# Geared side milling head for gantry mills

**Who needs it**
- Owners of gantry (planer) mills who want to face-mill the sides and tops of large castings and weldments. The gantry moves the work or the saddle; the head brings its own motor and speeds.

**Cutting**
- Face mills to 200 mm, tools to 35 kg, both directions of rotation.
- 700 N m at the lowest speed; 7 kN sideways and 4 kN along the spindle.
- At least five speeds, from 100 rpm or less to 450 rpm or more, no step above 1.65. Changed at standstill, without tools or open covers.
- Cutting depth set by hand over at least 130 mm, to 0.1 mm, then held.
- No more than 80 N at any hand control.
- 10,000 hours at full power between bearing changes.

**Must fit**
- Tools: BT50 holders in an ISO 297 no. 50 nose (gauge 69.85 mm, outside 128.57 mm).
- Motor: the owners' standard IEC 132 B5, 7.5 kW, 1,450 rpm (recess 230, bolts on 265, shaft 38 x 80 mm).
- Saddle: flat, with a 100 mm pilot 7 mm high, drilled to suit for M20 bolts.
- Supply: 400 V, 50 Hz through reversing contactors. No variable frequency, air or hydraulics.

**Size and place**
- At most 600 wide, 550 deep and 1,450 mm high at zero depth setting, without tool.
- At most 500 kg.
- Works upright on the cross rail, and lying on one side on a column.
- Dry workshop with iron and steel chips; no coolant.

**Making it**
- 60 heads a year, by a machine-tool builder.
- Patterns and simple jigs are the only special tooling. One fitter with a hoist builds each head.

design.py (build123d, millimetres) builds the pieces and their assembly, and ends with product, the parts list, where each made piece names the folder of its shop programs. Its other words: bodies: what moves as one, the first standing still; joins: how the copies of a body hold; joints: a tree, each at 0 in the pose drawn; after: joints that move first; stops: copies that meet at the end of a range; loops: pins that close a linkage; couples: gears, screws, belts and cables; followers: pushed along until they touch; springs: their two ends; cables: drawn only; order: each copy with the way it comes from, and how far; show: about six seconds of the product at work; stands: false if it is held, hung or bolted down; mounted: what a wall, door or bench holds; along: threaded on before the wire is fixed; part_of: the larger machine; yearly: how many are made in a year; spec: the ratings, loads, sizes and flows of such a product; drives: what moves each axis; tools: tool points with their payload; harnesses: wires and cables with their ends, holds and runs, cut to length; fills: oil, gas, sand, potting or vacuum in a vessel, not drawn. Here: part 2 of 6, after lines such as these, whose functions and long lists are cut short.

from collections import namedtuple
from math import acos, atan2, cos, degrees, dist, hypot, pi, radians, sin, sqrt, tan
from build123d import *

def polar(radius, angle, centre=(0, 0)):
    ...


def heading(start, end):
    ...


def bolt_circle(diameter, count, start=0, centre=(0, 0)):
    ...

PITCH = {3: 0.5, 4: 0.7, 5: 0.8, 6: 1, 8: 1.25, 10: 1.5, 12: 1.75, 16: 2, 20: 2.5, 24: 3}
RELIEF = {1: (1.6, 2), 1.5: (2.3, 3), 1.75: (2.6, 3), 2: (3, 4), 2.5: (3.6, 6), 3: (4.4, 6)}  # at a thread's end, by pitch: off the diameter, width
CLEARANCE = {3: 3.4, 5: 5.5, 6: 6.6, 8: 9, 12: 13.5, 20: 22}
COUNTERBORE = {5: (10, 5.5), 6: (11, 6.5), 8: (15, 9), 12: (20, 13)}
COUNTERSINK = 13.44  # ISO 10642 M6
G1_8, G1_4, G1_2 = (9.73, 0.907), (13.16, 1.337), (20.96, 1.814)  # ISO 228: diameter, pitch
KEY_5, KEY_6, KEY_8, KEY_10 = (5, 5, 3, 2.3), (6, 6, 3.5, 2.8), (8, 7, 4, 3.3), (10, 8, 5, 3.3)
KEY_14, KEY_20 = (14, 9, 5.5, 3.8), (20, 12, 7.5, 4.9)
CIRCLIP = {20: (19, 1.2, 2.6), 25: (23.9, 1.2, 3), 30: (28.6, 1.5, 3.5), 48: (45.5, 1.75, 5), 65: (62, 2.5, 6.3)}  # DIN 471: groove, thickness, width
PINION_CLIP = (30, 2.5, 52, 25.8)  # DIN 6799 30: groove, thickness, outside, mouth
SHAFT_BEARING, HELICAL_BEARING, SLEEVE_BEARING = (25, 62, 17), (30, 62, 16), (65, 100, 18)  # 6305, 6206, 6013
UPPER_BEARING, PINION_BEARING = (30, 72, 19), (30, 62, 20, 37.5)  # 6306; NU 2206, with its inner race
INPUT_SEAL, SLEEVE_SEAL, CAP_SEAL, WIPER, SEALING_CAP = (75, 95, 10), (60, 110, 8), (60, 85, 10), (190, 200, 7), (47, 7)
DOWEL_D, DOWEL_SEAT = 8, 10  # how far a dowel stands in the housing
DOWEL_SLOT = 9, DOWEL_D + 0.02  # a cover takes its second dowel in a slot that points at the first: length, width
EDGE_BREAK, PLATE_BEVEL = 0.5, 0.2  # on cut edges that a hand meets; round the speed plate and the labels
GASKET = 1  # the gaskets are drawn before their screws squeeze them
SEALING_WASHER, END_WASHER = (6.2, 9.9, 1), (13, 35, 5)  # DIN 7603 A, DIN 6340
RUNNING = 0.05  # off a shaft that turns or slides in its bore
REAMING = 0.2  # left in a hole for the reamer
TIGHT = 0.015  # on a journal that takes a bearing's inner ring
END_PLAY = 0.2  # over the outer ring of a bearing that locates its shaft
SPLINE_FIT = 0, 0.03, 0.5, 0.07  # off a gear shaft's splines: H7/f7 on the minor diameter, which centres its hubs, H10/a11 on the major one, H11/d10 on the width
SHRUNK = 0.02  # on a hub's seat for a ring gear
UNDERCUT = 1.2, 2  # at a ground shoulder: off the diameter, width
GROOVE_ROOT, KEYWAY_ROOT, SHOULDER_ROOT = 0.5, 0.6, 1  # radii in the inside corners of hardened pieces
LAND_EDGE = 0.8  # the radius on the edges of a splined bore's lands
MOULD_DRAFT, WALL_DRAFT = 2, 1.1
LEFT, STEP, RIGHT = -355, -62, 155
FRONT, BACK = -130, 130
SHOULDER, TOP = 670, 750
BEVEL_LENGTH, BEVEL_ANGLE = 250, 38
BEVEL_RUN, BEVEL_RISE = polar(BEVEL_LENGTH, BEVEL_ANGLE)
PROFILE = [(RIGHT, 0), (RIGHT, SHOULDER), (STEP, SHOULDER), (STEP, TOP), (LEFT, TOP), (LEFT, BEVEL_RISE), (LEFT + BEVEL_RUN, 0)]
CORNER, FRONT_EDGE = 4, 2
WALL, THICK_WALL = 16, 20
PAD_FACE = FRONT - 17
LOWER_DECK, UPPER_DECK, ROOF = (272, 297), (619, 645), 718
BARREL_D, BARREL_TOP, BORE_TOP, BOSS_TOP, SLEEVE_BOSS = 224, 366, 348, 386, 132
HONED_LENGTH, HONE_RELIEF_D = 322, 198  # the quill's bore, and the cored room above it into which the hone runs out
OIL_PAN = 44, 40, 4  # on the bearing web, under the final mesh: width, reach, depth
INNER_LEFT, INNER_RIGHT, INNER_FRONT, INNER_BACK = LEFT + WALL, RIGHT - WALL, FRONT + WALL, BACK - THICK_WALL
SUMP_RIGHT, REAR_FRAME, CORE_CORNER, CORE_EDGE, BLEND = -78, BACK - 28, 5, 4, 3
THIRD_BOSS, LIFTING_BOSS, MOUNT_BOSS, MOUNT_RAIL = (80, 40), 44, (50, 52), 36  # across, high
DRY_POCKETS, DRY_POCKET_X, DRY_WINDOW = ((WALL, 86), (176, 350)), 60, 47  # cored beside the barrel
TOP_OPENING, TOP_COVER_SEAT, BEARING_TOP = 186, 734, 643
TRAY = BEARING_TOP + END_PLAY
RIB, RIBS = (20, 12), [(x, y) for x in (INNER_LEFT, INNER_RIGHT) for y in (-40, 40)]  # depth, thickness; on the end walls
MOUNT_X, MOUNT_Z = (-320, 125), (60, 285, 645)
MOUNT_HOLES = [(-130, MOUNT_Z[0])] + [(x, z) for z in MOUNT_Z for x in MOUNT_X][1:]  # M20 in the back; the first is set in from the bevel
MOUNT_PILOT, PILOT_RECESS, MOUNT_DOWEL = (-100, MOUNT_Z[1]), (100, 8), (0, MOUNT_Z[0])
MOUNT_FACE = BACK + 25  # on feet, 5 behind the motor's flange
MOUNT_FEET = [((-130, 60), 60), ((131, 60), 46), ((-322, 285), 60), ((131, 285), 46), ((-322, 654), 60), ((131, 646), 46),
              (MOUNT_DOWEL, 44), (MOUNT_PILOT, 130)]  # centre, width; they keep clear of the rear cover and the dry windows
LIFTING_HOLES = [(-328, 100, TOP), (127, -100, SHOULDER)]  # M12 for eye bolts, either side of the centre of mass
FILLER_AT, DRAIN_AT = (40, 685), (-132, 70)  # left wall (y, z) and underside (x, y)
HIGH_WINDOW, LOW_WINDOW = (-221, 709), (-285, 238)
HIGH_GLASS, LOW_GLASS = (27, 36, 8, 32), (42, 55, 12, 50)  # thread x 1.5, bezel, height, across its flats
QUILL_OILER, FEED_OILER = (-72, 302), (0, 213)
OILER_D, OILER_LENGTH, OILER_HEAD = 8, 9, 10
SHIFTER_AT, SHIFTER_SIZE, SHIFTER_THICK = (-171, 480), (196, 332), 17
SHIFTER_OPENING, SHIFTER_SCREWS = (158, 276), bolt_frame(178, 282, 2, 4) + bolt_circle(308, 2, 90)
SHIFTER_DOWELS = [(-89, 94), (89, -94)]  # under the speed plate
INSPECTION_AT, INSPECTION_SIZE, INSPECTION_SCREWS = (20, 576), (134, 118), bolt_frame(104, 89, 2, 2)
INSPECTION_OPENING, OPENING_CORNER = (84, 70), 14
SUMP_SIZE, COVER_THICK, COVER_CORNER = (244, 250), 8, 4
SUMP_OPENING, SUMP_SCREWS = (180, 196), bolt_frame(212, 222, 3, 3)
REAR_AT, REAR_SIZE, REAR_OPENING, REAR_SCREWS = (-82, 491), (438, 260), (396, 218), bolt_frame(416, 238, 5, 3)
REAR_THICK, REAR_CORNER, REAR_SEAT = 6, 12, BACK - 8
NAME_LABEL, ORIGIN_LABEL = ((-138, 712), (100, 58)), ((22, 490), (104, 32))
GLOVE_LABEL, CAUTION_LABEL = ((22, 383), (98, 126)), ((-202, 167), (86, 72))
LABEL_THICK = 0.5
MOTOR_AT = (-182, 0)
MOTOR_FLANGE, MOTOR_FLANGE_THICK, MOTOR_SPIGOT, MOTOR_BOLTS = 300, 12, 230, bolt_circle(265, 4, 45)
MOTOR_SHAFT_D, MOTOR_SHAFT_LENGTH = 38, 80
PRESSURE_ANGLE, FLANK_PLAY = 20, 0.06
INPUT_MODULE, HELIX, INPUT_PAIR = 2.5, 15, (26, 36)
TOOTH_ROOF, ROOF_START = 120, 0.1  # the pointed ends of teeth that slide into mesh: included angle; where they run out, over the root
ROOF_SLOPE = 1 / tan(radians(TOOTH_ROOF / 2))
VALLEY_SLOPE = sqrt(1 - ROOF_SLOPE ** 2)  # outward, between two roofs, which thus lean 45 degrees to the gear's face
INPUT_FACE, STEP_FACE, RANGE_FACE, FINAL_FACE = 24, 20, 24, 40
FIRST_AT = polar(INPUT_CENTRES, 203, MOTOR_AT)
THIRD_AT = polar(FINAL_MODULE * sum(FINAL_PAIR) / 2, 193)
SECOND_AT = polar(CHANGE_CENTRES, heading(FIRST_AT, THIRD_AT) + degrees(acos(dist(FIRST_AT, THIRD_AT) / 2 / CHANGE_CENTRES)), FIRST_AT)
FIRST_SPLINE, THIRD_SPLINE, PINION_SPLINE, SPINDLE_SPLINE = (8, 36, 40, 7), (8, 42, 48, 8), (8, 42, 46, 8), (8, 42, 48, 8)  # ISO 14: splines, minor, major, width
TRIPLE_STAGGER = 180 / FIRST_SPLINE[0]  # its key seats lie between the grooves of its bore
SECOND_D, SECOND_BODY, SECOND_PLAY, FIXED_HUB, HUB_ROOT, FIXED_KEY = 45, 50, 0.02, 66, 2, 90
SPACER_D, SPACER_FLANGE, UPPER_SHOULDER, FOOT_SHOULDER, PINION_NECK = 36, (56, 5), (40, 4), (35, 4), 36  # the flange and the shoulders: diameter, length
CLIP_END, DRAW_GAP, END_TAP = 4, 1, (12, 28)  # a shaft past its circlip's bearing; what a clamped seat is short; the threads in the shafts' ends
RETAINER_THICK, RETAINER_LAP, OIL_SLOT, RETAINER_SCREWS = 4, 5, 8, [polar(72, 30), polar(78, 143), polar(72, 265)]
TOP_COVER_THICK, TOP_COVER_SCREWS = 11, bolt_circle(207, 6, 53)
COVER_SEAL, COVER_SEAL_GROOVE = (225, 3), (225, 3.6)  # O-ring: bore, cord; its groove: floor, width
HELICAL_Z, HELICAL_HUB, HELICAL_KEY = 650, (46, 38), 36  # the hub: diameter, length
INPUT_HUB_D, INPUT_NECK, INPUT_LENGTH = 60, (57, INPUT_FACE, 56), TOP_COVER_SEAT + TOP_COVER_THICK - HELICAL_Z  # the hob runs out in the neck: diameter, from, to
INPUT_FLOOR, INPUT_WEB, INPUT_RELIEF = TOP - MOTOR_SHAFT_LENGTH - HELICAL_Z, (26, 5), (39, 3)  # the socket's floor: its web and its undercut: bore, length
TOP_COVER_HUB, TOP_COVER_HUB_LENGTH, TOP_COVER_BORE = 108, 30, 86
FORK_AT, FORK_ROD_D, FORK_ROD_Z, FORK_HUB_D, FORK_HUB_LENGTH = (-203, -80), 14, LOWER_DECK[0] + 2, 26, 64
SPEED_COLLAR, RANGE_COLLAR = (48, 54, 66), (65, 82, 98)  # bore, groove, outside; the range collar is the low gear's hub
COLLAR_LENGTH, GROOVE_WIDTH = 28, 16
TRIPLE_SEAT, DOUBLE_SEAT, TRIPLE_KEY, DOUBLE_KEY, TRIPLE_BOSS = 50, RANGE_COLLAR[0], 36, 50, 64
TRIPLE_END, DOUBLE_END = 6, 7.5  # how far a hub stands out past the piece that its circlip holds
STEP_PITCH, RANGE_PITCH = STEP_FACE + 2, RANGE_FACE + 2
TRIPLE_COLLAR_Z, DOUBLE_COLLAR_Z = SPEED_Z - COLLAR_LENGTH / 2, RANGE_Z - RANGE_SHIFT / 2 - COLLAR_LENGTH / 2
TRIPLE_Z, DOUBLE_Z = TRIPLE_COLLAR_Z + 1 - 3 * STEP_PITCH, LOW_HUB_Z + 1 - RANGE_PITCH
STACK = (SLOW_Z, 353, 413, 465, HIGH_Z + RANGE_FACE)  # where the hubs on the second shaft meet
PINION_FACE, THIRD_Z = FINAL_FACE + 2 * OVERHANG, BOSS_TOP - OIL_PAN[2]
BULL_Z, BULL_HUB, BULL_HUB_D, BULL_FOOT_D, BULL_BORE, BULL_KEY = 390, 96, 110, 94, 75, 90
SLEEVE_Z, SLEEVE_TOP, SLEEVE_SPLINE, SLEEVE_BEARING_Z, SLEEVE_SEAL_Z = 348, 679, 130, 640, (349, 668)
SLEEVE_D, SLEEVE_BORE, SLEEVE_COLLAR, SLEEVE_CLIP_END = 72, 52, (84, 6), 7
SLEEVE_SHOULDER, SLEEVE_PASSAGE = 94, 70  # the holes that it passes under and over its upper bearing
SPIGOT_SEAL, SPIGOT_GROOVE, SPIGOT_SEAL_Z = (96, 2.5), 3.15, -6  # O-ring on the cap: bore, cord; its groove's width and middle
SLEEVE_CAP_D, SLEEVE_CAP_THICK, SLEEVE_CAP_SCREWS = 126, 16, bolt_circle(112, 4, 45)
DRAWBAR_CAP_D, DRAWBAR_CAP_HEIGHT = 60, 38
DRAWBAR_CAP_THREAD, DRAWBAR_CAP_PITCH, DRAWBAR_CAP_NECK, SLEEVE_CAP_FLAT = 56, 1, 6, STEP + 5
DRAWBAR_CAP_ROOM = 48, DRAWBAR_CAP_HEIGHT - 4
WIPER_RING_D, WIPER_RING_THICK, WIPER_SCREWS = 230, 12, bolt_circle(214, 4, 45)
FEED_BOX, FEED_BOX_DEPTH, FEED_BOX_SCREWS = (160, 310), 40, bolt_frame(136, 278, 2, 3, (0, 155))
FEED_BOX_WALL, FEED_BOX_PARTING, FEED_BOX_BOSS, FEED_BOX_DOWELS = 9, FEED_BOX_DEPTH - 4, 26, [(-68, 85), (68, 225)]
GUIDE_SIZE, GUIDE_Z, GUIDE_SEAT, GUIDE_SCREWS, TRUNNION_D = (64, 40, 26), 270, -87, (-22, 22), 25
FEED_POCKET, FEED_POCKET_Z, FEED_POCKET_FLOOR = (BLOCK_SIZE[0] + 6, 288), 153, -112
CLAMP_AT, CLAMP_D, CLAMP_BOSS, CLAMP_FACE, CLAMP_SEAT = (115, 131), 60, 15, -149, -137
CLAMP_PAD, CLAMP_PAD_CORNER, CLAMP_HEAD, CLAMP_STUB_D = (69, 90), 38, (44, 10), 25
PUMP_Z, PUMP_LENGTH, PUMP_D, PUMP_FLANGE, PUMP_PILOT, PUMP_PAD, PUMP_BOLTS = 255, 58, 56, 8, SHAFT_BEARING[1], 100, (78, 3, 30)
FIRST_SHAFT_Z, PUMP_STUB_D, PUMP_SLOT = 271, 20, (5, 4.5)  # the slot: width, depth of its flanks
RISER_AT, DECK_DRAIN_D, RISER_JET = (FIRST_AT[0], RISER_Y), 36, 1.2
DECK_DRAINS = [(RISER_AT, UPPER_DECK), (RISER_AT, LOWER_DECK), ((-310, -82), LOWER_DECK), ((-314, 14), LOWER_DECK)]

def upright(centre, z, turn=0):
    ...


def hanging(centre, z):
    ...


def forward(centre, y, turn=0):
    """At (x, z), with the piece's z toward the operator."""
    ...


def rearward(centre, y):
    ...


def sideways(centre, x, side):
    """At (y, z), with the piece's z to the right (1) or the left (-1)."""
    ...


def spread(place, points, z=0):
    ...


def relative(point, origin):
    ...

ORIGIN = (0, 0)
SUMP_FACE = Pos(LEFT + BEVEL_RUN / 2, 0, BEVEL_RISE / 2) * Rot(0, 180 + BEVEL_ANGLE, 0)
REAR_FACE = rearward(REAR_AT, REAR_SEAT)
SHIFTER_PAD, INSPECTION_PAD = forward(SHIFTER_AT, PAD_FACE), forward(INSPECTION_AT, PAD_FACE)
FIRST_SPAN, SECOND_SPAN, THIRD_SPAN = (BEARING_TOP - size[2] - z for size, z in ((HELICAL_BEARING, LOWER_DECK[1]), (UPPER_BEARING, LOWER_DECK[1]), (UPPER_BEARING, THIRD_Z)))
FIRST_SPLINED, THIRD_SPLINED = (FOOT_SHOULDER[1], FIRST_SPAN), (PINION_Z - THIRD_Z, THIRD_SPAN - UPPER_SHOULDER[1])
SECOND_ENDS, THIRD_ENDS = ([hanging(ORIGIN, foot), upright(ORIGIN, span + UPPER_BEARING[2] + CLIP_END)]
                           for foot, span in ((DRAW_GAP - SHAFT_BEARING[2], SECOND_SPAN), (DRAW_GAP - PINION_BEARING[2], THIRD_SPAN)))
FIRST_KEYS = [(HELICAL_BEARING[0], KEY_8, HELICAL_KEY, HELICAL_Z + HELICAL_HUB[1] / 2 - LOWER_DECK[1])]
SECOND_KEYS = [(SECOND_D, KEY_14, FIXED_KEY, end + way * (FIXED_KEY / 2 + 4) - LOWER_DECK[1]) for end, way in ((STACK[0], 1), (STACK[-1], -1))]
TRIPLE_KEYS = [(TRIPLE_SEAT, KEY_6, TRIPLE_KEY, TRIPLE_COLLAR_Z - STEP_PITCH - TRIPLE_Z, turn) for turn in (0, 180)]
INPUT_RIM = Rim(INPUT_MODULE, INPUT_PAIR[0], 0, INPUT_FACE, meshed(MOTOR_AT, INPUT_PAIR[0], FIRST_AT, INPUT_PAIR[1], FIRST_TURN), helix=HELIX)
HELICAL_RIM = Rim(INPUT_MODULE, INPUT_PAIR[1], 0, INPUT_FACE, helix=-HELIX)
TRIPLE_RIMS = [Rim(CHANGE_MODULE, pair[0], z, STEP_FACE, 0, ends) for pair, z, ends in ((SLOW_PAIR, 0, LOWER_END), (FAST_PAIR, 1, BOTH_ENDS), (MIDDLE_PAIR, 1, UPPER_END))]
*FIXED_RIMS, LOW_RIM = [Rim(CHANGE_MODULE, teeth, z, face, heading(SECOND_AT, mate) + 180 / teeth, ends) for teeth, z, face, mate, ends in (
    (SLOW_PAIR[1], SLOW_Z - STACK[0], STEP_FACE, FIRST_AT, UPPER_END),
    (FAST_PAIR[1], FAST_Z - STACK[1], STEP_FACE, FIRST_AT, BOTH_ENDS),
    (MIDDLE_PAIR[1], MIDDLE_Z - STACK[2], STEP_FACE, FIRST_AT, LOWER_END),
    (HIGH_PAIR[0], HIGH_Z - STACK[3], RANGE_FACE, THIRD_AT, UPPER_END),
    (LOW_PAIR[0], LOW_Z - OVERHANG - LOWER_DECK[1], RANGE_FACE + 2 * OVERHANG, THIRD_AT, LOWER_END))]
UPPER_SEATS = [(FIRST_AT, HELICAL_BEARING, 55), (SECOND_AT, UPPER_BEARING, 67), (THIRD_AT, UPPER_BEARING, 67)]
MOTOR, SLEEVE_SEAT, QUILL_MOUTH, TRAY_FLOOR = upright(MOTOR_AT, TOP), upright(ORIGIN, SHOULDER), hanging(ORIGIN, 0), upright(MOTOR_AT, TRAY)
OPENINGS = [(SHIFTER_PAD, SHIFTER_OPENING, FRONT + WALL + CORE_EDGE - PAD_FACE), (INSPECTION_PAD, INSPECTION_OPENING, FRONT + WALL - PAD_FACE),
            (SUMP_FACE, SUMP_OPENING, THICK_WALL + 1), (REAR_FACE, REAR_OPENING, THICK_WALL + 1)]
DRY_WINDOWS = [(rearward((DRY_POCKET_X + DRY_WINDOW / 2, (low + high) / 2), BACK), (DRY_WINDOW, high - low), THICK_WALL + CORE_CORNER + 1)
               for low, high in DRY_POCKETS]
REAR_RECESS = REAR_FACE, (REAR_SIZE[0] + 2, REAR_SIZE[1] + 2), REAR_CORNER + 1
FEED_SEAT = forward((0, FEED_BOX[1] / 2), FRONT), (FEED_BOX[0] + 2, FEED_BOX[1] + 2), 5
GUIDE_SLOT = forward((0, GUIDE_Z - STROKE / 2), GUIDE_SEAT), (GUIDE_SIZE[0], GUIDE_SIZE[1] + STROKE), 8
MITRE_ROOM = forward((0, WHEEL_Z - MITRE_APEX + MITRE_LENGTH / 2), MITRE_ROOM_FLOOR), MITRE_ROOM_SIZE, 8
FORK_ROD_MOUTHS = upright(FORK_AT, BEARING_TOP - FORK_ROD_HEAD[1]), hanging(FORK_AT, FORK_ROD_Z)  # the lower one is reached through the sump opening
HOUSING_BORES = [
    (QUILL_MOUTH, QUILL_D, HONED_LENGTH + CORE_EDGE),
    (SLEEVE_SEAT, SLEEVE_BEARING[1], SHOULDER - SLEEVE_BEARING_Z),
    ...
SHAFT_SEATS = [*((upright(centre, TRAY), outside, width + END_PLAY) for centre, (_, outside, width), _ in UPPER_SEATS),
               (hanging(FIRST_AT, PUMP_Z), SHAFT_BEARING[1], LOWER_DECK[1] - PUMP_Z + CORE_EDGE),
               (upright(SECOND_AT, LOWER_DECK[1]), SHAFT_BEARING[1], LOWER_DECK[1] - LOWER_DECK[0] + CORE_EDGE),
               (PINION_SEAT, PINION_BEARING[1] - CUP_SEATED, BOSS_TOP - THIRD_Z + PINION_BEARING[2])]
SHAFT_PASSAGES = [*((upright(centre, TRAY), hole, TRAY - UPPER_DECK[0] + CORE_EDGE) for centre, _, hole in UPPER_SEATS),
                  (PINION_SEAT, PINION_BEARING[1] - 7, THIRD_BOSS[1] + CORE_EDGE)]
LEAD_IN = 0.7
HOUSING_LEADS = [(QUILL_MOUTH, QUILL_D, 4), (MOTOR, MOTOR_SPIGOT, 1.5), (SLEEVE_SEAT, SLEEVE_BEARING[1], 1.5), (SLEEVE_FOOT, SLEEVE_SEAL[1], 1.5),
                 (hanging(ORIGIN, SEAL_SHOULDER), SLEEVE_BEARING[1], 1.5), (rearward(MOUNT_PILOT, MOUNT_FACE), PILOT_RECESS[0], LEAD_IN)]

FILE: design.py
SEAT_CHAMFERS = [(place, diameter, LEAD_IN) for place, diameter, _ in SHAFT_SEATS]
# Its drilled, reamed and tapped holes: places, size, depth
DEEP_HOLES = [([sideways(QUILL_OILER, RIGHT, 1)], OILER_D, 100)]
FOOT_HOLES = [([rearward(hole, MOUNT_FACE) for hole in MOUNT_HOLES], CLEARANCE[20], MOUNT_FACE - BACK)]  # the threads begin behind the feet
FORK_ROD_HOLES = [([mouth], FORK_ROD_D, high - low + CORE_EDGE) for mouth, (low, high) in zip(FORK_ROD_MOUTHS, (UPPER_DECK, LOWER_DECK))]
DOWEL_HOLES = [([rearward(MOUNT_DOWEL, MOUNT_FACE)], 16, 20),
               (spread(SHIFTER_PAD, SHIFTER_DOWELS) + spread(forward(ORIGIN, FRONT), FEED_BOX_DOWELS), DOWEL_D, DOWEL_SEAT + 1)]
HOUSING_TAPS = [
    (spread(SHIFTER_PAD, SHIFTER_SCREWS) + spread(INSPECTION_PAD, INSPECTION_SCREWS), 6, 13),
    (spread(SUMP_FACE, SUMP_SCREWS), 6, 13),
    (spread(REAR_FACE, REAR_SCREWS), 6, 13),
    (spread(SLEEVE_SEAT, SLEEVE_CAP_SCREWS), 5, 12),
    (spread(QUILL_MOUTH, WIPER_SCREWS), 6, 12),
    (spread(MOTOR, MOTOR_BOLTS), 12, 20),
    (spread(upright(MOTOR_AT, TOP_COVER_SEAT), TOP_COVER_SCREWS), 6, TOP_COVER_SEAT - ROOF + 2),
    (spread(TRAY_FLOOR, RETAINER_SCREWS), 8, TRAY - UPPER_DECK[0] + 3),
    ([hanging(screw, PUMP_Z) for screw in bolt_circle(*PUMP_BOLTS, FIRST_AT)], 6, 14),
    (spread(forward(ORIGIN, FRONT), FEED_BOX_SCREWS), 8, 16),
    ([Pos(hole) for hole in LIFTING_HOLES], 12, 21),
    ([rearward(hole, BACK) for hole in MOUNT_HOLES], 20, 32)]
SADDLE_HOLES, PAD_LEVELS = [DOWEL_HOLES[0], FOOT_HOLES[0]], (PAD_FACE, FRONT - CLAMP_BOSS, MOUNT_FACE)
# Its oil windows, filler and drain: places, thread, depth, pitch
HOUSING_PORTS = [([forward(HIGH_WINDOW, FRONT)], HIGH_GLASS[0], WALL + 8, 1.5), ([forward(LOW_WINDOW, FRONT)], LOW_GLASS[0], WALL + 3, 1.5),
                 ([sideways(FILLER_AT, LEFT, -1)], G1_2[0], WALL + 4, G1_2[1]), ([hanging(DRAIN_AT, 0)], G1_2[0], WALL + 4, G1_2[1])]


# Sketches and features that many pieces share

def outline(points, plane=Plane.XZ, radius=0):
    with BuildSketch(plane) as sketch:
        Polygon(*points, align=None)
        if radius:
            fillet(sketch.vertices(), radius)
    return sketch.sketch


def panel(size, radius=0, place=Location()):
    with BuildSketch(Plane(place)) as sketch:
        RectangleRounded(*size, radius) if radius else Rectangle(*size)
    return sketch.sketch


def discs(diameter, points=(ORIGIN,), place=Location()):
    with BuildSketch(Plane(place)) as sketch:
        with Locations(*points):
            Circle(diameter / 2)
    return sketch.sketch


def link(first, first_d, second, second_d):
    """Two discs and the tangents between them."""
    slope = degrees(acos((first_d - second_d) / 2 / dist(first, second)))
    with BuildSketch() as sketch:
        for centre, diameter in ((first, first_d), (second, second_d)):
            with Locations(centre):
                Circle(diameter / 2)
        Polygon(*[polar(d / 2, heading(first, second) + side * slope, centre)
                  for d, centre, side in ((first_d, first, -1), (second_d, second, -1), (second_d, second, 1), (first_d, first, 1))], align=None)
    return sketch.sketch


def hexagon(across_flats, z=0):
    with BuildSketch(Plane.XY.offset(z)) as sketch:
        RegularPolygon(across_flats / 2, 6, major_radius=False)
    return sketch.sketch


def turned(outside, inside=0, start=0, edge=0.5, root=0):
    """Half section from steps of (diameter, where it ends); a groove adds the radius of its corners. Inside is a bore or steps.

    Outer corners are broken by edge, shoulders rounded by root; a groove of radius 0 keeps its sharp edges for a circlip."""
    def stairs(steps):
        ends = [start] + [step[1] for step in steps]
        return [(Vector(d / 2, z), *radius) for k, (d, _, *radius) in enumerate(steps) if ends[k] != ends[k + 1] for z in ends[k:k + 2]]

    rim = stairs(outside) + stairs(inside if isinstance(inside, list) else [(inside, outside[-1][1])])[::-1]
    corners, rounded, points = [corner for corner, *_ in rim], [corner for corner in rim if any(corner[1:])], []
    sharp = [corner.Y for corner, *radius in rim if radius == [0]]
    for before, corner, after in zip(corners[-1:] + corners, corners, corners[1:] + corners[:1]):
        come, go = corner - before, after - corner
        outer, room = come.cross(go).Z > 0, min(come.length, go.length)
        if edge and corner.X and outer and room > 3 * edge and corner.Y not in sharp:
            points += [corner - come.normalized() * edge, corner + go.normalized() * edge]
        else:
            points.append(corner)
        if root and not outer and (corner,) in rim and room > root + edge:
            rounded.append((corner, root))
    with BuildSketch(Plane.XZ) as section:
        Polygon(*points, align=None)
        for corner, radius in rounded:
            fillet(section.vertices().sort_by_distance(corner)[0], radius)
    return section.sketch


def relieved(size, shoulder, way, pitch=None):
    """The steps of a thread's relief at a shoulder: after the thread (-1) or before it (1)."""
    depth, width = RELIEF[pitch or PITCH[size]]
    return [(size - depth, shoulder + width)] if way > 0 else [(size, shoulder - width), (size - depth, shoulder)]


def journal(diameter, shoulder, end=None):
    """The steps of a ground seat with an undercut: up to its shoulder, or from there to end."""
    depth, width = UNDERCUT
    if end is None:
        return [(diameter, shoulder - width), (diameter - depth, shoulder, GROOVE_ROOT)]
    return [(diameter - depth, shoulder + width, GROOVE_ROOT), (diameter, end)]


def seat_bore(diameter, length):
    """Through a hub, with a lead-in at each end."""
    r = diameter / 2
    revolve(outline([(0, 0), (r + 0.5, 0), (r, 0.5), (r, length - 0.5), (r + 0.5, length), (0, length)]), Axis.Z, mode=Mode.SUBTRACT)


def drill(places, diameter, depth):
    """Blind holes that end in the drill's point."""
    r = diameter / 2
    tool = Solid.revolve(outline([(0, 0), (0, -depth - 0.6 * r), (r, -depth), (r, 0)]).face(), 360, Axis.Z)
    with Locations(*places):
        add(tool, mode=Mode.SUBTRACT)


def bore(places, diameter, depth):
    with Locations(*places):
        Cylinder(diameter / 2, depth, align=(Align.CENTER, Align.CENTER, Align.MAX), mode=Mode.SUBTRACT)


def ream(places, diameter, depth):
    drill(places, diameter - REAMING, depth + 1)
    bore(places, diameter, depth)


def tap(places, size, depth, pitch=None):
    pitch = pitch or PITCH[size]
    drill(places, round(size - pitch, 1), depth + 3 * pitch)
    bore(places, size, depth)


def counterbore(places, size, thickness):
    bore(places, CLEARANCE[size], thickness)
    bore(places, *COUNTERBORE[size])


def countersink(points, z):
    with Locations(*spread(Location(), points, z)):
        CounterSinkHole(CLEARANCE[6] / 2, COUNTERSINK / 2, counter_sink_angle=90)


def lead_in(place, diameter, depth):
    r = diameter / 2
    revolve(place * outline([(0, 0), (0, -depth), (r, -depth), (r + LEAD_IN, 0)]), place.z_axis, mode=Mode.SUBTRACT)


def break_mouths(places, diameter):
    with Locations(*places):
        Cone(diameter / 2 - EDGE_BREAK, diameter / 2 + EDGE_BREAK, 2 * EDGE_BREAK, align=(Align.CENTER, Align.CENTER, Align.MAX), mode=Mode.SUBTRACT)


def break_rim(place, diameter):
    r, side = diameter / 2 - EDGE_BREAK, 3 * EDGE_BREAK
    revolve(place * outline([(r, 0), (r + side, -side), (r + 2 * side, 0)]), place.z_axis, mode=Mode.SUBTRACT)


def dowel_slot(dowels):
    with BuildSketch(Plane(upright(dowels[1], 0, heading(*dowels)))) as slot:
        SlotOverall(*DOWEL_SLOT)
    return slot.sketch


def rounded_core(section, length, radius=CORE_EDGE):
    with BuildPart() as core:
        extrude(section, length)
        fillet(core.faces().filter_by(Plane(section.face())).edges(), radius)
    return core.part


def along_axis(height, z=0):
    """On a shaft that lies along z, so high over its axis."""
    return Location(Plane((height, 0, z), x_dir=(0, 0, 1), z_dir=(1, 0, 0)))


def key_place(shaft, key, z):
    return along_axis(shaft / 2 - key[2], z)


def key_slot(shaft, key, length, z, turn=0):
    with BuildSketch(Plane(Rot(0, 0, turn) * key_place(shaft, key, z))) as slot:
        SlotOverall(length, key[0])
    return slot.sketch


def key_seat(shaft, key, length, z, turn=0, root=0):
    slot = key_slot(shaft, key, length, z, turn)
    if root:
        add(rounded_core(slot, key[1], root), mode=Mode.SUBTRACT)
    else:
        extrude(slot, key[1], mode=Mode.SUBTRACT)


def keyway_section(shaft, key):
    with BuildSketch() as section:
        Rectangle(shaft / 2 + key[3], key[0], align=(Align.MIN, Align.CENTER))
        fillet(section.vertices().group_by(Axis.X)[-1], KEYWAY_ROOT)
    return section.sketch


def keyway(shaft, key, length, turn=0):
    extrude(Rot(0, 0, turn) * keyway_section(shaft, key), length, mode=Mode.SUBTRACT)


def at_radius(sketch, radius):
    return [vertex for vertex in sketch.vertices() if abs(hypot(vertex.X, vertex.Y) - radius) < 0.01 and abs(vertex.Y) > 0.01]


def spline_section(spline, hub=True):
    """The corners at the bottom of the grooves are rounded: the outer ones in a hub, the inner ones on a shaft. A hub's lands have rounded edges that clear these."""
    count, minor, major, width = spline
    with BuildSketch() as sketch:
        with PolarLocations(major / 2, count):
            Rectangle(major / 2, width)
        Circle(major / 2, mode=Mode.INTERSECT)
        Circle(minor / 2)
        fillet(at_radius(sketch, (major if hub else minor) / 2), GROOVE_ROOT)
        if hub:
            fillet(at_radius(sketch, minor / 2), LAND_EDGE)
    return sketch.sketch


def spline_gaps(count, minor, major, width):
    """What is cut from a shaft between splines of these sizes."""
    return discs(major + 2) - spline_section((count, minor, major + 4, width), hub=False)


def shaft_spline(spline):
    """The sizes of a gear shaft's splines, from those of the hub."""
    return tuple(size - play for size, play in zip(spline, SPLINE_FIT))


def pitch_radius(module, teeth, helix=0):
    return module * teeth / 2 / cos(radians(helix))


def tooth_flank(module, teeth, helix=0, shift=0, addendum=1):
    """Radius and angle from the tooth's middle, root to tip, as the hob's rounded corner and straight flank generate them."""
    radius, slope, corner, stretch = pitch_radius(module, teeth, helix), radians(PRESSURE_ANGLE), 0.2 * module, 1 / cos(radians(helix))
    lift = shift * module
    half, centre_depth = pi * module / 4 - FLANK_PLAY + lift * tan(slope), 1.25 * module - lift - corner
    centre = half + centre_depth * tan(slope) + corner / cos(slope)
    hob = [(centre - corner * cos(n), centre_depth + corner * sin(n), n) for n in map(radians, (90, 68, 50, 38, 29))]
    spread_squared = 1 + 1 / (tan(slope) * stretch) ** 2
    tip = (radius - sqrt(radius ** 2 + spread_squared * ((radius + lift + addendum * module) ** 2 - radius ** 2))) / spread_squared
    hob += [(half + depth * tan(slope), depth, slope) for depth in (0.9 * module - lift, 0.5 * module - lift, -lift, (tip - lift) / 2, tip)]
    flank = []
    for along, depth, normal in hob:
        aside = -depth / tan(normal) / stretch
        flank.append((hypot(radius - depth, aside), degrees(atan2(aside, radius - depth) + (along * stretch - aside) / radius)))
    return flank


def gear_section(rim, turn):
    flank = tooth_flank(rim.module, rim.teeth, rim.helix, rim.shift)
    (root, root_angle), pitch, edges = flank[0], 360 / rim.teeth, []
    for k in range(rim.teeth):
        middle = turn + k * pitch
        rising, falling = ([Vector(polar(r, middle + side * a)) for r, a in flank] for side in (-1, 1))
        edges += [Edge.make_spline(rising), Edge.make_three_point_arc(rising[-1], polar(flank[-1][0], middle), falling[-1]), Edge.make_spline(falling),
                  Edge.make_three_point_arc(falling[0], polar(root, middle + pitch / 2), polar(root, middle + pitch - root_angle))]
    return Face(Wire(edges))


def rim_radii(rim):
    """Of the roots and of the tips."""
    return [pitch_radius(rim.module, rim.teeth, rim.helix) + (rim.shift + height) * rim.module for height in (-1.25, 1)]


def rim_twist(rim):
    return degrees(rim.face * tan(radians(rim.helix)) / pitch_radius(rim.module, rim.teeth, rim.helix))


def tooth_end(rim, way):
    """On the rim's upper (1) or lower (-1) face, with z out of it and x through a gap."""
    return Rot(0, 0, rim.turn + 180 / rim.teeth) * (upright(ORIGIN, rim.z + rim.face) if way > 0 else hanging(ORIGIN, rim.z))


def tooth_valley(rim):
    """A vee along x that deepens from the root outward, and so slopes the ends of the teeth on both its sides."""
    side, reach = 2 * rim.module, 3 * rim.module
    with BuildPart() as valley:
        with BuildSketch(Plane.YZ.offset(rim_radii(rim)[0] + ROOF_START)):
            Polygon((0, 0), (side, side * ROOF_SLOPE), (side, reach), (-side, reach), (-side, side * ROOF_SLOPE), align=None)
        extrude(amount=reach * hypot(1, VALLEY_SLOPE), dir=Vector(1, 0, -VALLEY_SLOPE).normalized())
    return valley.part


def gear_rim(rim):
    twist = rim_twist(rim)
    section = Pos(0, 0, rim.z) * gear_section(rim, rim.turn - twist / 2)
    if rim.helix:
        add(Solid.extrude_linear_with_rotation(section, (0, 0, rim.z), (0, 0, rim.face), twist))
    else:
        extrude(section, rim.face, dir=(0, 0, 1))
    for way in rim.pointed:
        valley = tooth_valley(rim)
        with Locations(tooth_end(rim, way)):
            with PolarLocations(0, rim.teeth):
                add(valley, mode=Mode.SUBTRACT)


def hub_roots(gear, diameter, *heights):
    """The edges in which a hub meets its gear's faces."""
    return [edge for edge in gear.edges().filter_by(GeomType.CIRCLE) if abs(2 * edge.radius - diameter) < 0.01 and round(edge.center().Z, 2) in heights]


# Housing

def cored_room(left, right, back, low, high, *islands):
    """A storey of the core; ribs, bolting rails and bosses stand in it as islands."""
    with BuildSketch() as plan:
        Polygon((left, INNER_FRONT), (right, INNER_FRONT), (right, back), (left, back), align=None)
        add(list(islands), mode=Mode.SUBTRACT)
        fillet(plan.vertices(), CORE_CORNER)
    return rounded_core(Pos(0, 0, low) * plan.sketch, high - low)


def corner_block(corner, x, y):
    """The plan of a boss that fills one of the housing's corners as far as x and y."""
    return panel((2 * abs(x - corner[0]), 2 * abs(y - corner[1])), 0, Pos(corner))


def bolting_rails():
    return [corner_block((end, BACK), x + way * MOUNT_RAIL / 2, BACK - MOUNT_BOSS[1]) for end, x, way in zip((LEFT, RIGHT), MOUNT_X, (1, -1))]


def sump_core():
    slope, lift, roof = tan(radians(BEVEL_ANGLE)), THICK_WALL / cos(radians(BEVEL_ANGLE)), LOWER_DECK[0]
    floor = [(INNER_LEFT, BEVEL_RISE + lift - WALL * slope), (LEFT + BEVEL_RUN + (lift - WALL) / slope, WALL), (SUMP_RIGHT, WALL), (SUMP_RIGHT, roof)]
    rail, foot = MOUNT_X[0] + MOUNT_RAIL / 2, MOUNT_Z[1] - MOUNT_BOSS[0] / 2
    rooms = [rounded_core(outline(floor + corner, Plane(forward(ORIGIN, back)), CORE_CORNER), back - INNER_FRONT)
             for corner, back in (([(INNER_LEFT, roof)], BACK - MOUNT_BOSS[1]), ([(rail, roof), (rail, foot), (INNER_LEFT, foot)], INNER_BACK))]
    with BuildPart() as core:
        add(rooms)
        for boss in (([upright(ORIGIN, BARREL_TOP)], BARREL_D, BARREL_TOP), ([upright(FIRST_AT, LOWER_DECK[1])], PUMP_PAD, LOWER_DECK[1] - PUMP_Z),
                     ([rearward(MOUNT_HOLES[0], BACK)], *MOUNT_BOSS)):
            bore(*boss)
            fillet(core.edges(Select.NEW), BLEND)
        # A cast funnel leads the second shaft's lower bearing into its seat.
        with Locations((*SECOND_AT, roof)):
            Cone(SHAFT_BEARING[1] / 2 + BLEND, SHAFT_BEARING[1] / 2 - BLEND, 2 * BLEND, align=(Align.CENTER, Align.CENTER, Align.MIN))
    return core.part


def gear_case_core():
    """The oil-tight room: sump, gear case and the chamber under the motor, with drains through both decks."""
    ribs, barrel, (left_rail, right_rail) = [panel((2 * RIB[0], RIB[1]), 0, Pos(rib)) for rib in RIBS], discs(BARREL_D), bolting_rails()
    lifting_boss = corner_block((RIGHT, FRONT), LIFTING_HOLES[1][0] - LIFTING_BOSS / 2, LIFTING_HOLES[1][1] + LIFTING_BOSS / 2)
    sill, (pan, reach, depth) = REAR_AT[1] - (REAR_SIZE[1] + WALL) / 2, OIL_PAN
    rooms = [sump_core(),
             *(rounded_core(discs(DECK_DRAIN_D, [drain], Pos(0, 0, low - CORE_CORNER)), high - low + 2 * CORE_CORNER)
               for drain, (low, high) in DECK_DRAINS),
             cored_room(INNER_LEFT, SUMP_RIGHT, INNER_BACK, LOWER_DECK[1], sill, *ribs, left_rail, barrel),
             cored_room(INNER_LEFT, SUMP_RIGHT, REAR_FRAME, sill - WALL, BARREL_TOP + WALL, *ribs, left_rail, barrel),
             cored_room(INNER_LEFT, INNER_RIGHT, REAR_FRAME, BARREL_TOP, UPPER_DECK[0], *ribs, left_rail),
             cored_room(STEP, INNER_RIGHT, REAR_FRAME, UPPER_DECK[0] - WALL, SHOULDER - WALL, *ribs, right_rail, lifting_boss, discs(SLEEVE_BOSS, place=Rot(0, 0, 180))),
             cored_room(INNER_LEFT, STEP - WALL, INNER_BACK, UPPER_DECK[1], ROOF, left_rail)]
    with BuildPart() as core:
        add(rooms)
        # One web on the barrel's top holds the lower bearings of both final gears; its pan leads the oil from their mesh into the rollers.
        extrude(Pos(0, 0, BOSS_TOP) * link(THIRD_AT, THIRD_BOSS[0], ORIGIN, SLEEVE_BOSS), -THIRD_BOSS[1], mode=Mode.SUBTRACT)
        fillet(core.edges(Select.NEW), BLEND)
        add(rounded_core(Pos(0, 0, THIRD_Z) * link(THIRD_AT, pan, polar(reach, heading(THIRD_AT, ORIGIN), THIRD_AT), pan), 3 * depth, BLEND))
    return core.part


def hone_relief():
    return rounded_core(discs(HONE_RELIEF_D, place=Pos(0, 0, HONED_LENGTH)), BORE_TOP - HONED_LENGTH, BLEND)


def dry_pocket_cores():
    """Two rooms that lighten the corners beside the quill barrel and open to the back; a bar for the oil hole crosses the upper one."""
    rooms = [cored_room(DRY_POCKET_X, INNER_RIGHT, INNER_BACK, low, high, discs(BARREL_D, place=Rot(0, 0, 180)), bolting_rails()[1]) for low, high in DRY_POCKETS]
    with BuildPart() as cores:
        add(rooms)
        bore([sideways(QUILL_OILER, RIGHT, 1)], OILER_D + WALL, RIGHT)
        fillet(cores.edges(Select.NEW), BLEND)
    return cores.part


def blended_pad(foot, height, taper):
    """A drafted pad that runs out into the housing's front."""
    with BuildPart() as pad:
        wall = extrude(outline(PROFILE, Plane(forward(ORIGIN, FRONT))), WALL, dir=(0, 1, 0))
        extrude(foot, height, taper=taper)
        fillet(pad.faces().filter_by_position(Axis.Y, FRONT - 0.1, FRONT + 0.1)[0].inner_wires().edges(), 2)
        add(wall, mode=Mode.SUBTRACT)
    return pad.part


def housing_pads(stock=0):
    """The raised seats of the shifter and inspection covers, and the clamp boss."""
    bridge = 40  # the inspection pad runs on into the shifter pad
    shifter = panel((SHIFTER_SIZE[0] + 3, SHIFTER_SIZE[1] + 3), 5, forward(SHIFTER_AT, FRONT))
    inspection = panel((INSPECTION_SIZE[0] + 10 + bridge, INSPECTION_SIZE[1] + 12), 8, forward((INSPECTION_AT[0] - bridge / 2, INSPECTION_AT[1]), FRONT))
    with BuildSketch(Plane(forward((FEED_BOX[0] / 2 + 1.5, CLAMP_AT[1]), FRONT))) as boss:
        Rectangle(*CLAMP_PAD, align=(Align.MIN, Align.CENTER))
        for side, radius in ((-1, CLAMP_PAD_CORNER), (0, CORNER)):
            fillet(boss.vertices().group_by(Axis.X)[side], radius)
    return [blended_pad(shifter, FRONT - PAD_FACE + stock, MOULD_DRAFT), blended_pad(inspection, FRONT - PAD_FACE + stock, 10),
            blended_pad(boss.sketch, CLAMP_BOSS + stock, MOULD_DRAFT)]


def mounting_feet(stock=0):
    """Drafted feet on the back, which keep a tall saddle clear of the motor's flange."""
    with BuildPart() as feet:
        for centre, width in MOUNT_FEET:
            extrude(panel((width, width), width / 3, rearward(centre, BACK)), MOUNT_FACE - BACK + stock, taper=MOULD_DRAFT)
    return feet.part


def feed_pocket():
    """Cast into the front, behind the feed screw."""
    with BuildPart() as pocket:
        extrude(panel(FEED_POCKET, 12, forward((0, FEED_POCKET_Z), FEED_POCKET_FLOOR)), FEED_POCKET_FLOOR - FRONT + 5, taper=-MOULD_DRAFT)
        fillet(pocket.edges().group_by(Axis.Y)[-1], 4)
    return pocket.part


def level_faces(housing, y):
    return housing.faces().filter_by(Plane.XZ).filter_by_position(Axis.Y, y - 0.1, y + 0.1)


def make_housing():
    pads, feet, cores = housing_pads(), mounting_feet(), [gear_case_core(), dry_pocket_cores(), feed_pocket(), hone_relief()]
    with BuildPart() as housing:
        extrude(outline(PROFILE), BACK, both=True)
        fillet(housing.edges().sort_by_distance((STEP, 0, SHOULDER))[0], CORNER)
        chamfer(housing.faces().sort_by(Axis.Y)[0].edges(), FRONT_EDGE)
        extrude(outline(PROFILE, radius=CORNER), BACK, both=True, mode=Mode.INTERSECT)
        add(pads)
        add(cores, mode=Mode.SUBTRACT)
        for face, size, depth in OPENINGS + DRY_WINDOWS:
            extrude(panel(size, OPENING_CORNER, face), -depth, mode=Mode.SUBTRACT)
        for floor, size, corner in (REAR_RECESS, FEED_SEAT, GUIDE_SLOT, MITRE_ROOM):
            extrude(panel(size, corner, floor), GUIDE_SIZE[2], mode=Mode.SUBTRACT)
        chamfer(level_faces(housing, BACK).edges(), EDGE_BREAK)
        add(feet)
        chamfer([edge for y in PAD_LEVELS for pad in level_faces(housing, y) for edge in pad.outer_wire().edges()], EDGE_BREAK)
        for place, diameter, depth in HOUSING_BORES + SHAFT_SEATS + SHAFT_PASSAGES:
            bore([place], diameter, depth)
        for mouth in HOUSING_LEADS + SEAT_CHAMFERS:
            lead_in(*mouth)
        for hole in DOWEL_HOLES + FORK_ROD_HOLES + DEEP_HOLES + FOOT_HOLES:
            bore(*hole)
        for hole in HOUSING_TAPS + HOUSING_PORTS:
            tap(*hole)
        for places, diameter, _ in SADDLE_HOLES:
            break_mouths(places, diameter)
    return housing.part


# Covers, gaskets and plates

def flat_cover(size, radius, thickness, screws):
    with BuildPart() as cover:
        extrude(panel(size, radius), thickness)
        countersink(screws, thickness)
    return cover.part


def make_inspection_cover():
    return flat_cover(INSPECTION_SIZE, COVER_CORNER, COVER_THICK, INSPECTION_SCREWS)


def make_sump_cover():
    return flat_cover(SUMP_SIZE, COVER_CORNER, COVER_THICK, SUMP_SCREWS)


def make_rear_cover():
    return flat_cover(REAR_SIZE, REAR_CORNER, REAR_THICK, REAR_SCREWS)


def flat_gasket(size, radius, opening, screws, dowels=()):
    with BuildPart() as gasket:
        with BuildSketch():
            RectangleRounded(*size, radius)
            RectangleRounded(*opening, OPENING_CORNER, mode=Mode.SUBTRACT)
            with Locations(*screws):
                Circle(CLEARANCE[6] / 2, mode=Mode.SUBTRACT)
            if dowels:
                with Locations(*dowels):
                    Circle(CLEARANCE[DOWEL_D] / 2, mode=Mode.SUBTRACT)
        extrude(amount=GASKET)
    return gasket.part


def make_inspection_gasket():
    return flat_gasket(INSPECTION_SIZE, COVER_CORNER, INSPECTION_OPENING, INSPECTION_SCREWS)


def make_sump_gasket():
    return flat_gasket(SUMP_SIZE, COVER_CORNER, SUMP_OPENING, SUMP_SCREWS)


def make_rear_gasket():
    return flat_gasket(REAR_SIZE, REAR_CORNER, REAR_OPENING, REAR_SCREWS)


def make_shifter_gasket():
    return flat_gasket(SHIFTER_SIZE, COVER_CORNER, SHIFTER_OPENING, SHIFTER_SCREWS, SHIFTER_DOWELS)


def blank_label(size):
    with BuildPart() as label:
        extrude(panel(size, 2), LABEL_THICK)
        chamfer(label.edges().group_by(Axis.Z)[-1], PLATE_BEVEL)
    return label.part


def make_name_label():
    return blank_label(NAME_LABEL[1])


def make_origin_label():
    return blank_label(ORIGIN_LABEL[1])


def make_glove_label():
    return blank_label(GLOVE_LABEL[1])


def make_caution_label():
    return blank_label(CAUTION_LABEL[1])


def make_top_cover():
    """Lies sunk under the motor; its seal is pressed to a shoulder, and is wide enough for the pinion to pass."""
    floor, gland = COVER_SEAL_GROOVE
    with BuildPart() as cover:
        revolve(turned([(TOP_COVER_HUB, 0), (MOTOR_SPIGOT - 0.03, TOP_COVER_THICK)],
                       [(TOP_COVER_BORE, TOP_COVER_THICK - INPUT_SEAL[2]), (INPUT_SEAL[1], TOP_COVER_THICK)], -TOP_COVER_HUB_LENGTH, 1), Axis.Z)
        fillet(cover.edges().filter_by(GeomType.CIRCLE).filter_by_position(Axis.Z, 0, 0).sort_by(SortBy.RADIUS)[-2], 5)
        revolve(turned([(MOTOR_SPIGOT, (TOP_COVER_THICK + gland) / 2)], floor, (TOP_COVER_THICK - gland) / 2, 0), Axis.Z, mode=Mode.SUBTRACT)
        counterbore(spread(Location(), TOP_COVER_SCREWS, TOP_COVER_THICK), 6, TOP_COVER_THICK)
    return cover.part


def make_bearing_retainer():
    """Lies on the tray, just over the three upper bearings; slots let the deck's oil in to them."""
    with BuildPart() as retainer:
        with BuildSketch():
            Circle(TOP_OPENING / 2 - 1)
            for centre, (_, outside, _), _ in UPPER_SEATS:
                with Locations(upright(relative(centre, MOTOR_AT), 0, heading(MOTOR_AT, centre))):
                    Circle(outside / 2 - RETAINER_LAP, mode=Mode.SUBTRACT)
                    Rectangle(TOP_OPENING / 2, OIL_SLOT, align=(Align.MIN, Align.CENTER), mode=Mode.SUBTRACT)
            with Locations(*RETAINER_SCREWS):
                Circle(CLEARANCE[8] / 2, mode=Mode.SUBTRACT)
        extrude(amount=RETAINER_THICK)
    return retainer.part

def make_sleeve_cap():
    """Seats on the housing; its spigot carries an O-ring and stops short of the upper bearing."""
    spigot, seal_top = SLEEVE_BEARING_Z + SLEEVE_BEARING[2] + END_PLAY - SHOULDER, SLEEVE_SEAL_Z[1] + CAP_SEAL[2] - SHOULDER
    pilot = SLEEVE_BEARING[1] - RUNNING
    with BuildPart() as cap:
        revolve(turned([(pilot, SPIGOT_SEAL_Z - SPIGOT_GROOVE / 2), (SPIGOT_SEAL[0], SPIGOT_SEAL_Z + SPIGOT_GROOVE / 2), (pilot, 0), (SLEEVE_CAP_D, SLEEVE_CAP_THICK)],
                       [(CAP_SEAL[1], seal_top), (SLEEVE_PASSAGE, SLEEVE_CAP_THICK - DRAWBAR_CAP_NECK), (DRAWBAR_CAP_THREAD, SLEEVE_CAP_THICK)], spigot, 0.8), Axis.Z)
        counterbore(spread(Location(), SLEEVE_CAP_SCREWS, SLEEVE_CAP_THICK), 5, SLEEVE_CAP_THICK)
        split(bisect_by=Plane.YZ.offset(SLEEVE_CAP_FLAT))  # a flat clears the motor block
    return cap.part


def make_drawbar_cap():
    depth, width = RELIEF[DRAWBAR_CAP_PITCH]
    with BuildPart() as cap:
        revolve(turned([(DRAWBAR_CAP_THREAD, -width), (DRAWBAR_CAP_THREAD - depth, 0), (DRAWBAR_CAP_D, DRAWBAR_CAP_HEIGHT)],
                       [DRAWBAR_CAP_ROOM, (0, DRAWBAR_CAP_HEIGHT)], -DRAWBAR_CAP_NECK, 0.7), Axis.Z)
    return cap.part


# Gear train

def circlip_groove(shaft, z, end):
    """The steps of a tight seat that ends in a circlip at z."""
    return [(shaft + TIGHT, z), (CIRCLIP[shaft][0], z + CIRCLIP[shaft][1] + 0.1, 0), (shaft + TIGHT, end)]


def clipped_below(size, shoulder):
    """The steps of a bearing's seat between a circlip and the shoulder above it."""
    shaft, _, width = size
    groove, thickness, _ = CIRCLIP[shaft]
    return [(shaft + TIGHT, shoulder - width - thickness - 0.1), (groove, shoulder - width, 0), *journal(shaft + TIGHT, shoulder)]


def clipped_above(size, shoulder, past=CLIP_END):
    """The steps of a bearing's seat between a shoulder and the circlip above it."""
    shaft, _, width = size
    return [journal(shaft, shoulder, shoulder + width)[0], *circlip_groove(shaft, shoulder + width, shoulder + width + past)]


def input_shaft_socket():
    (neck, start, end), (hole, web), (relief, width) = INPUT_NECK, INPUT_WEB, INPUT_RELIEF
    with BuildPart() as socket:
        revolve(turned([(INPUT_HUB_D, start), (neck, end, SHOULDER_ROOT), (INPUT_SEAL[0], INPUT_LENGTH)],
                       [SEALING_CAP, (END_WASHER[1] + 2, INPUT_FLOOR - web), (hole, INPUT_FLOOR), (relief, INPUT_FLOOR + width), (MOTOR_SHAFT_D, INPUT_LENGTH)], edge=0.8), Axis.Z)
    return socket.part


def make_input_shaft():
    """A keyed socket, screwed against the end of the IEC 132 shaft, with the helical pinion cut on its foot. It runs in the motor's two bearings alone."""
    socket = input_shaft_socket()
    with BuildPart() as shaft:
        gear_rim(INPUT_RIM)
        Hole(INPUT_NECK[0] / 2)
        add(socket)
        keyway(MOTOR_SHAFT_D, KEY_10, TOP - HELICAL_Z)
    return shaft.part


def helical_hub():
    with BuildPart() as hub:
        revolve(turned([(INPUT_MODULE * (INPUT_PAIR[1] - 1.5), INPUT_FACE), HELICAL_HUB], edge=0, root=HUB_ROOT), Axis.Z)
        chamfer(hub.edges().sort_by(Axis.Z)[-1], 0.5)
        seat_bore(HELICAL_BEARING[0], HELICAL_HUB[1])
    return hub.part


def make_helical_gear():
    hub = helical_hub()
    with BuildPart() as gear:
        gear_rim(HELICAL_RIM)
        Hole(HELICAL_HUB[0] / 2)
        add(hub)
        keyway(HELICAL_BEARING[0], KEY_8, HELICAL_HUB[1])
    return gear.part


def first_shaft_blank():
    seat, foot, clip = HELICAL_BEARING[0], FIRST_SHAFT_Z - LOWER_DECK[1], HELICAL_Z + HELICAL_HUB[1] - LOWER_DECK[1]
    with BuildPart() as blank:
        revolve(turned([(PUMP_STUB_D, -SHAFT_BEARING[2] - CLIP_END), *clipped_below(SHAFT_BEARING, 0), FOOT_SHOULDER, (shaft_spline(FIRST_SPLINE)[2], FIRST_SPAN),
                        journal(seat, FIRST_SPAN, clip)[0], *circlip_groove(seat, clip, clip + CLIP_END)], start=foot), Axis.Z)
    return blank.part


def cut_splines(sizes, start, end):
    extrude(Pos(0, 0, start - SHOULDER_ROOT) * spline_gaps(*sizes), end - start + 2 * SHOULDER_ROOT, mode=Mode.SUBTRACT)


def make_first_shaft():
    """Splined for the triple cluster; the slot in its foot drives the pump."""
    blank, (width, depth) = first_shaft_blank(), PUMP_SLOT
    with BuildPart() as shaft:
        add(blank)
        cut_splines(shaft_spline(FIRST_SPLINE), *FIRST_SPLINED)
        key_seat(*FIRST_KEYS[0], root=GROOVE_ROOT)
        with BuildSketch(Plane(forward((0, FIRST_SHAFT_Z - LOWER_DECK[1]), 0))):
            SlotCenterToCenter(2 * depth, width, rotation=90)
        extrude(amount=PUMP_STUB_D, both=True, mode=Mode.SUBTRACT)
    return shaft.part


def second_shaft_blank():
    seat, body = STACK[0] + DRAW_GAP - LOWER_DECK[1], STACK[-1] - LOWER_DECK[1]
    with BuildPart() as blank:
        gear_rim(LOW_RIM)
        revolve(turned([*journal(SHAFT_BEARING[0] + TIGHT, seat), *journal(SECOND_D - SECOND_PLAY, body), (SECOND_BODY, SECOND_SPAN - UPPER_SHOULDER[1]),
                        (UPPER_SHOULDER[0], SECOND_SPAN), *clipped_above(UPPER_BEARING, SECOND_SPAN)], start=DRAW_GAP - SHAFT_BEARING[2], root=SHOULDER_ROOT), Axis.Z)
        fillet(hub_roots(blank, SECOND_BODY, LOW_RIM.z, LOW_RIM.z + LOW_RIM.face), SHOULDER_ROOT)
    return blank.part


def make_second_shaft():
    """The low range's pinion is cut on it; a screw in its foot clamps the lower bearing and the four keyed gears against its body."""
    blank = second_shaft_blank()
    with BuildPart() as shaft:
        add(blank)
        for key in SECOND_KEYS:
            key_seat(*key, root=GROOVE_ROOT)
        tap(SECOND_ENDS, *END_TAP)
    return shaft.part


def third_shaft_blank():
    (seat, _, width, _), (groove, thickness, *_), (start, end) = PINION_BEARING, PINION_CLIP, THIRD_SPLINED
    with BuildPart() as blank:
        revolve(turned([*journal(seat + TIGHT, 0), (PINION_NECK, start - thickness - RUNNING), (groove, start, 0),
                        (shaft_spline(PINION_SPLINE)[2], start + PINION_FACE + RUNNING), (shaft_spline(THIRD_SPLINE)[2], end),
                        (UPPER_SHOULDER[0], THIRD_SPAN), *clipped_above(UPPER_BEARING, THIRD_SPAN)], start=DRAW_GAP - width, root=GROOVE_ROOT), Axis.Z)
    return blank.part


def make_third_shaft():
    """Splined for the double cluster and, with lower crests, for the final pinion, which lies between their step and a clip."""
    blank = third_shaft_blank()
    with BuildPart() as shaft:
        add(blank)
        cut_splines(shaft_spline(THIRD_SPLINE), *THIRD_SPLINED)
        tap(THIRD_ENDS, *END_TAP)
    return shaft.part


def spacer(inside, outside, length, edge=0.3):
    with BuildPart() as ring:
        revolve(turned([(outside, length)], inside + 0.1, edge=edge), Axis.Z)
    return ring.part


def make_helical_spacer():
    return spacer(HELICAL_BEARING[0], SPACER_D + 2, HELICAL_Z - BEARING_TOP)


def stepped_spacer(inside, hub, flange, thickness, length):
    """Its hub stands on a bearing's inner ring, and its flange carries a gear."""
    with BuildPart() as ring:
        revolve(turned([(hub, length - thickness), (flange, length)], inside + 0.1, edge=0.3), Axis.Z)
    return ring.part


def make_lower_spacer():
    return stepped_spacer(SHAFT_BEARING[0], SPACER_D, *SPACER_FLANGE, STACK[0] - LOWER_DECK[1])


def make_sleeve_spacer():
    length = BULL_Z - BOSS_TOP
    return stepped_spacer(SLEEVE_BEARING[0], BULL_BORE, SLEEVE_COLLAR[0], length - 1, length)


def fixed_gear(place):
    """A keyed gear of the second shaft; the hubs stand on each other."""
    rim, length = FIXED_RIMS[place], STACK[place + 1] - STACK[place]
    with BuildPart() as gear:
        gear_rim(rim)
        revolve(turned([(FIXED_HUB, length)]), Axis.Z)
        fillet(hub_roots(gear, FIXED_HUB, rim.z, rim.z + rim.face), HUB_ROOT)
        seat_bore(SECOND_D, length)
        keyway(SECOND_D, KEY_14, length)
    return gear.part


def make_slow_gear():
    return fixed_gear(0)


def make_fast_gear():
    return fixed_gear(1)


def make_middle_gear():
    return fixed_gear(2)


def make_high_range_gear():
    return fixed_gear(3)


def cluster_hub(rim, steps, spline, keys, stagger=0):
    """The cluster's smallest gear, with a keyed seat for the others."""
    seat, length = keys[0][0], steps[-1][1]
    with BuildPart() as hub:
        gear_rim(rim)
        revolve(turned([(min(seat + 4, int(2 * rim_radii(rim)[0])), rim.face + 1), *steps], start=rim.face), Axis.Z)
        seat_bore(spline[1], length)
        extrude(Rot(0, 0, stagger) * spline_section(spline), length, mode=Mode.SUBTRACT)
        for key in keys:
            key_seat(*key, root=GROOVE_ROOT)
    return hub.part


def cluster_gear(rim, keys, hub):
    """The hub is given as steps."""
    seat, length = keys[0][0], hub[-1][1]
    with BuildPart() as gear:
        gear_rim(rim)
        revolve(turned(hub, edge=0), Axis.Z)
        seat_bore(seat, length)
        for _, key, *_, turn in keys:
            keyway(seat, key, length, turn)
    return gear.part


def make_triple_hub():
    collar, neck = SPEED_COLLAR[0], TRIPLE_COLLAR_Z - TRIPLE_Z
    clip = neck + COLLAR_LENGTH
    steps = [*journal(TRIPLE_SEAT + SHRUNK, STEP_FACE + 1, neck), journal(collar, neck, clip)[0], *circlip_groove(collar, clip, clip + TRIPLE_END)]
    return cluster_hub(TRIPLE_RIMS[0], steps, FIRST_SPLINE, TRIPLE_KEYS, TRIPLE_STAGGER)


def make_triple_fast_gear():
    return cluster_gear(TRIPLE_RIMS[1], TRIPLE_KEYS, [(TRIPLE_BOSS, STEP_PITCH)])


def make_triple_middle_gear():
    return cluster_gear(TRIPLE_RIMS[2], TRIPLE_KEYS, [(TRIPLE_BOSS, STEP_PITCH)])
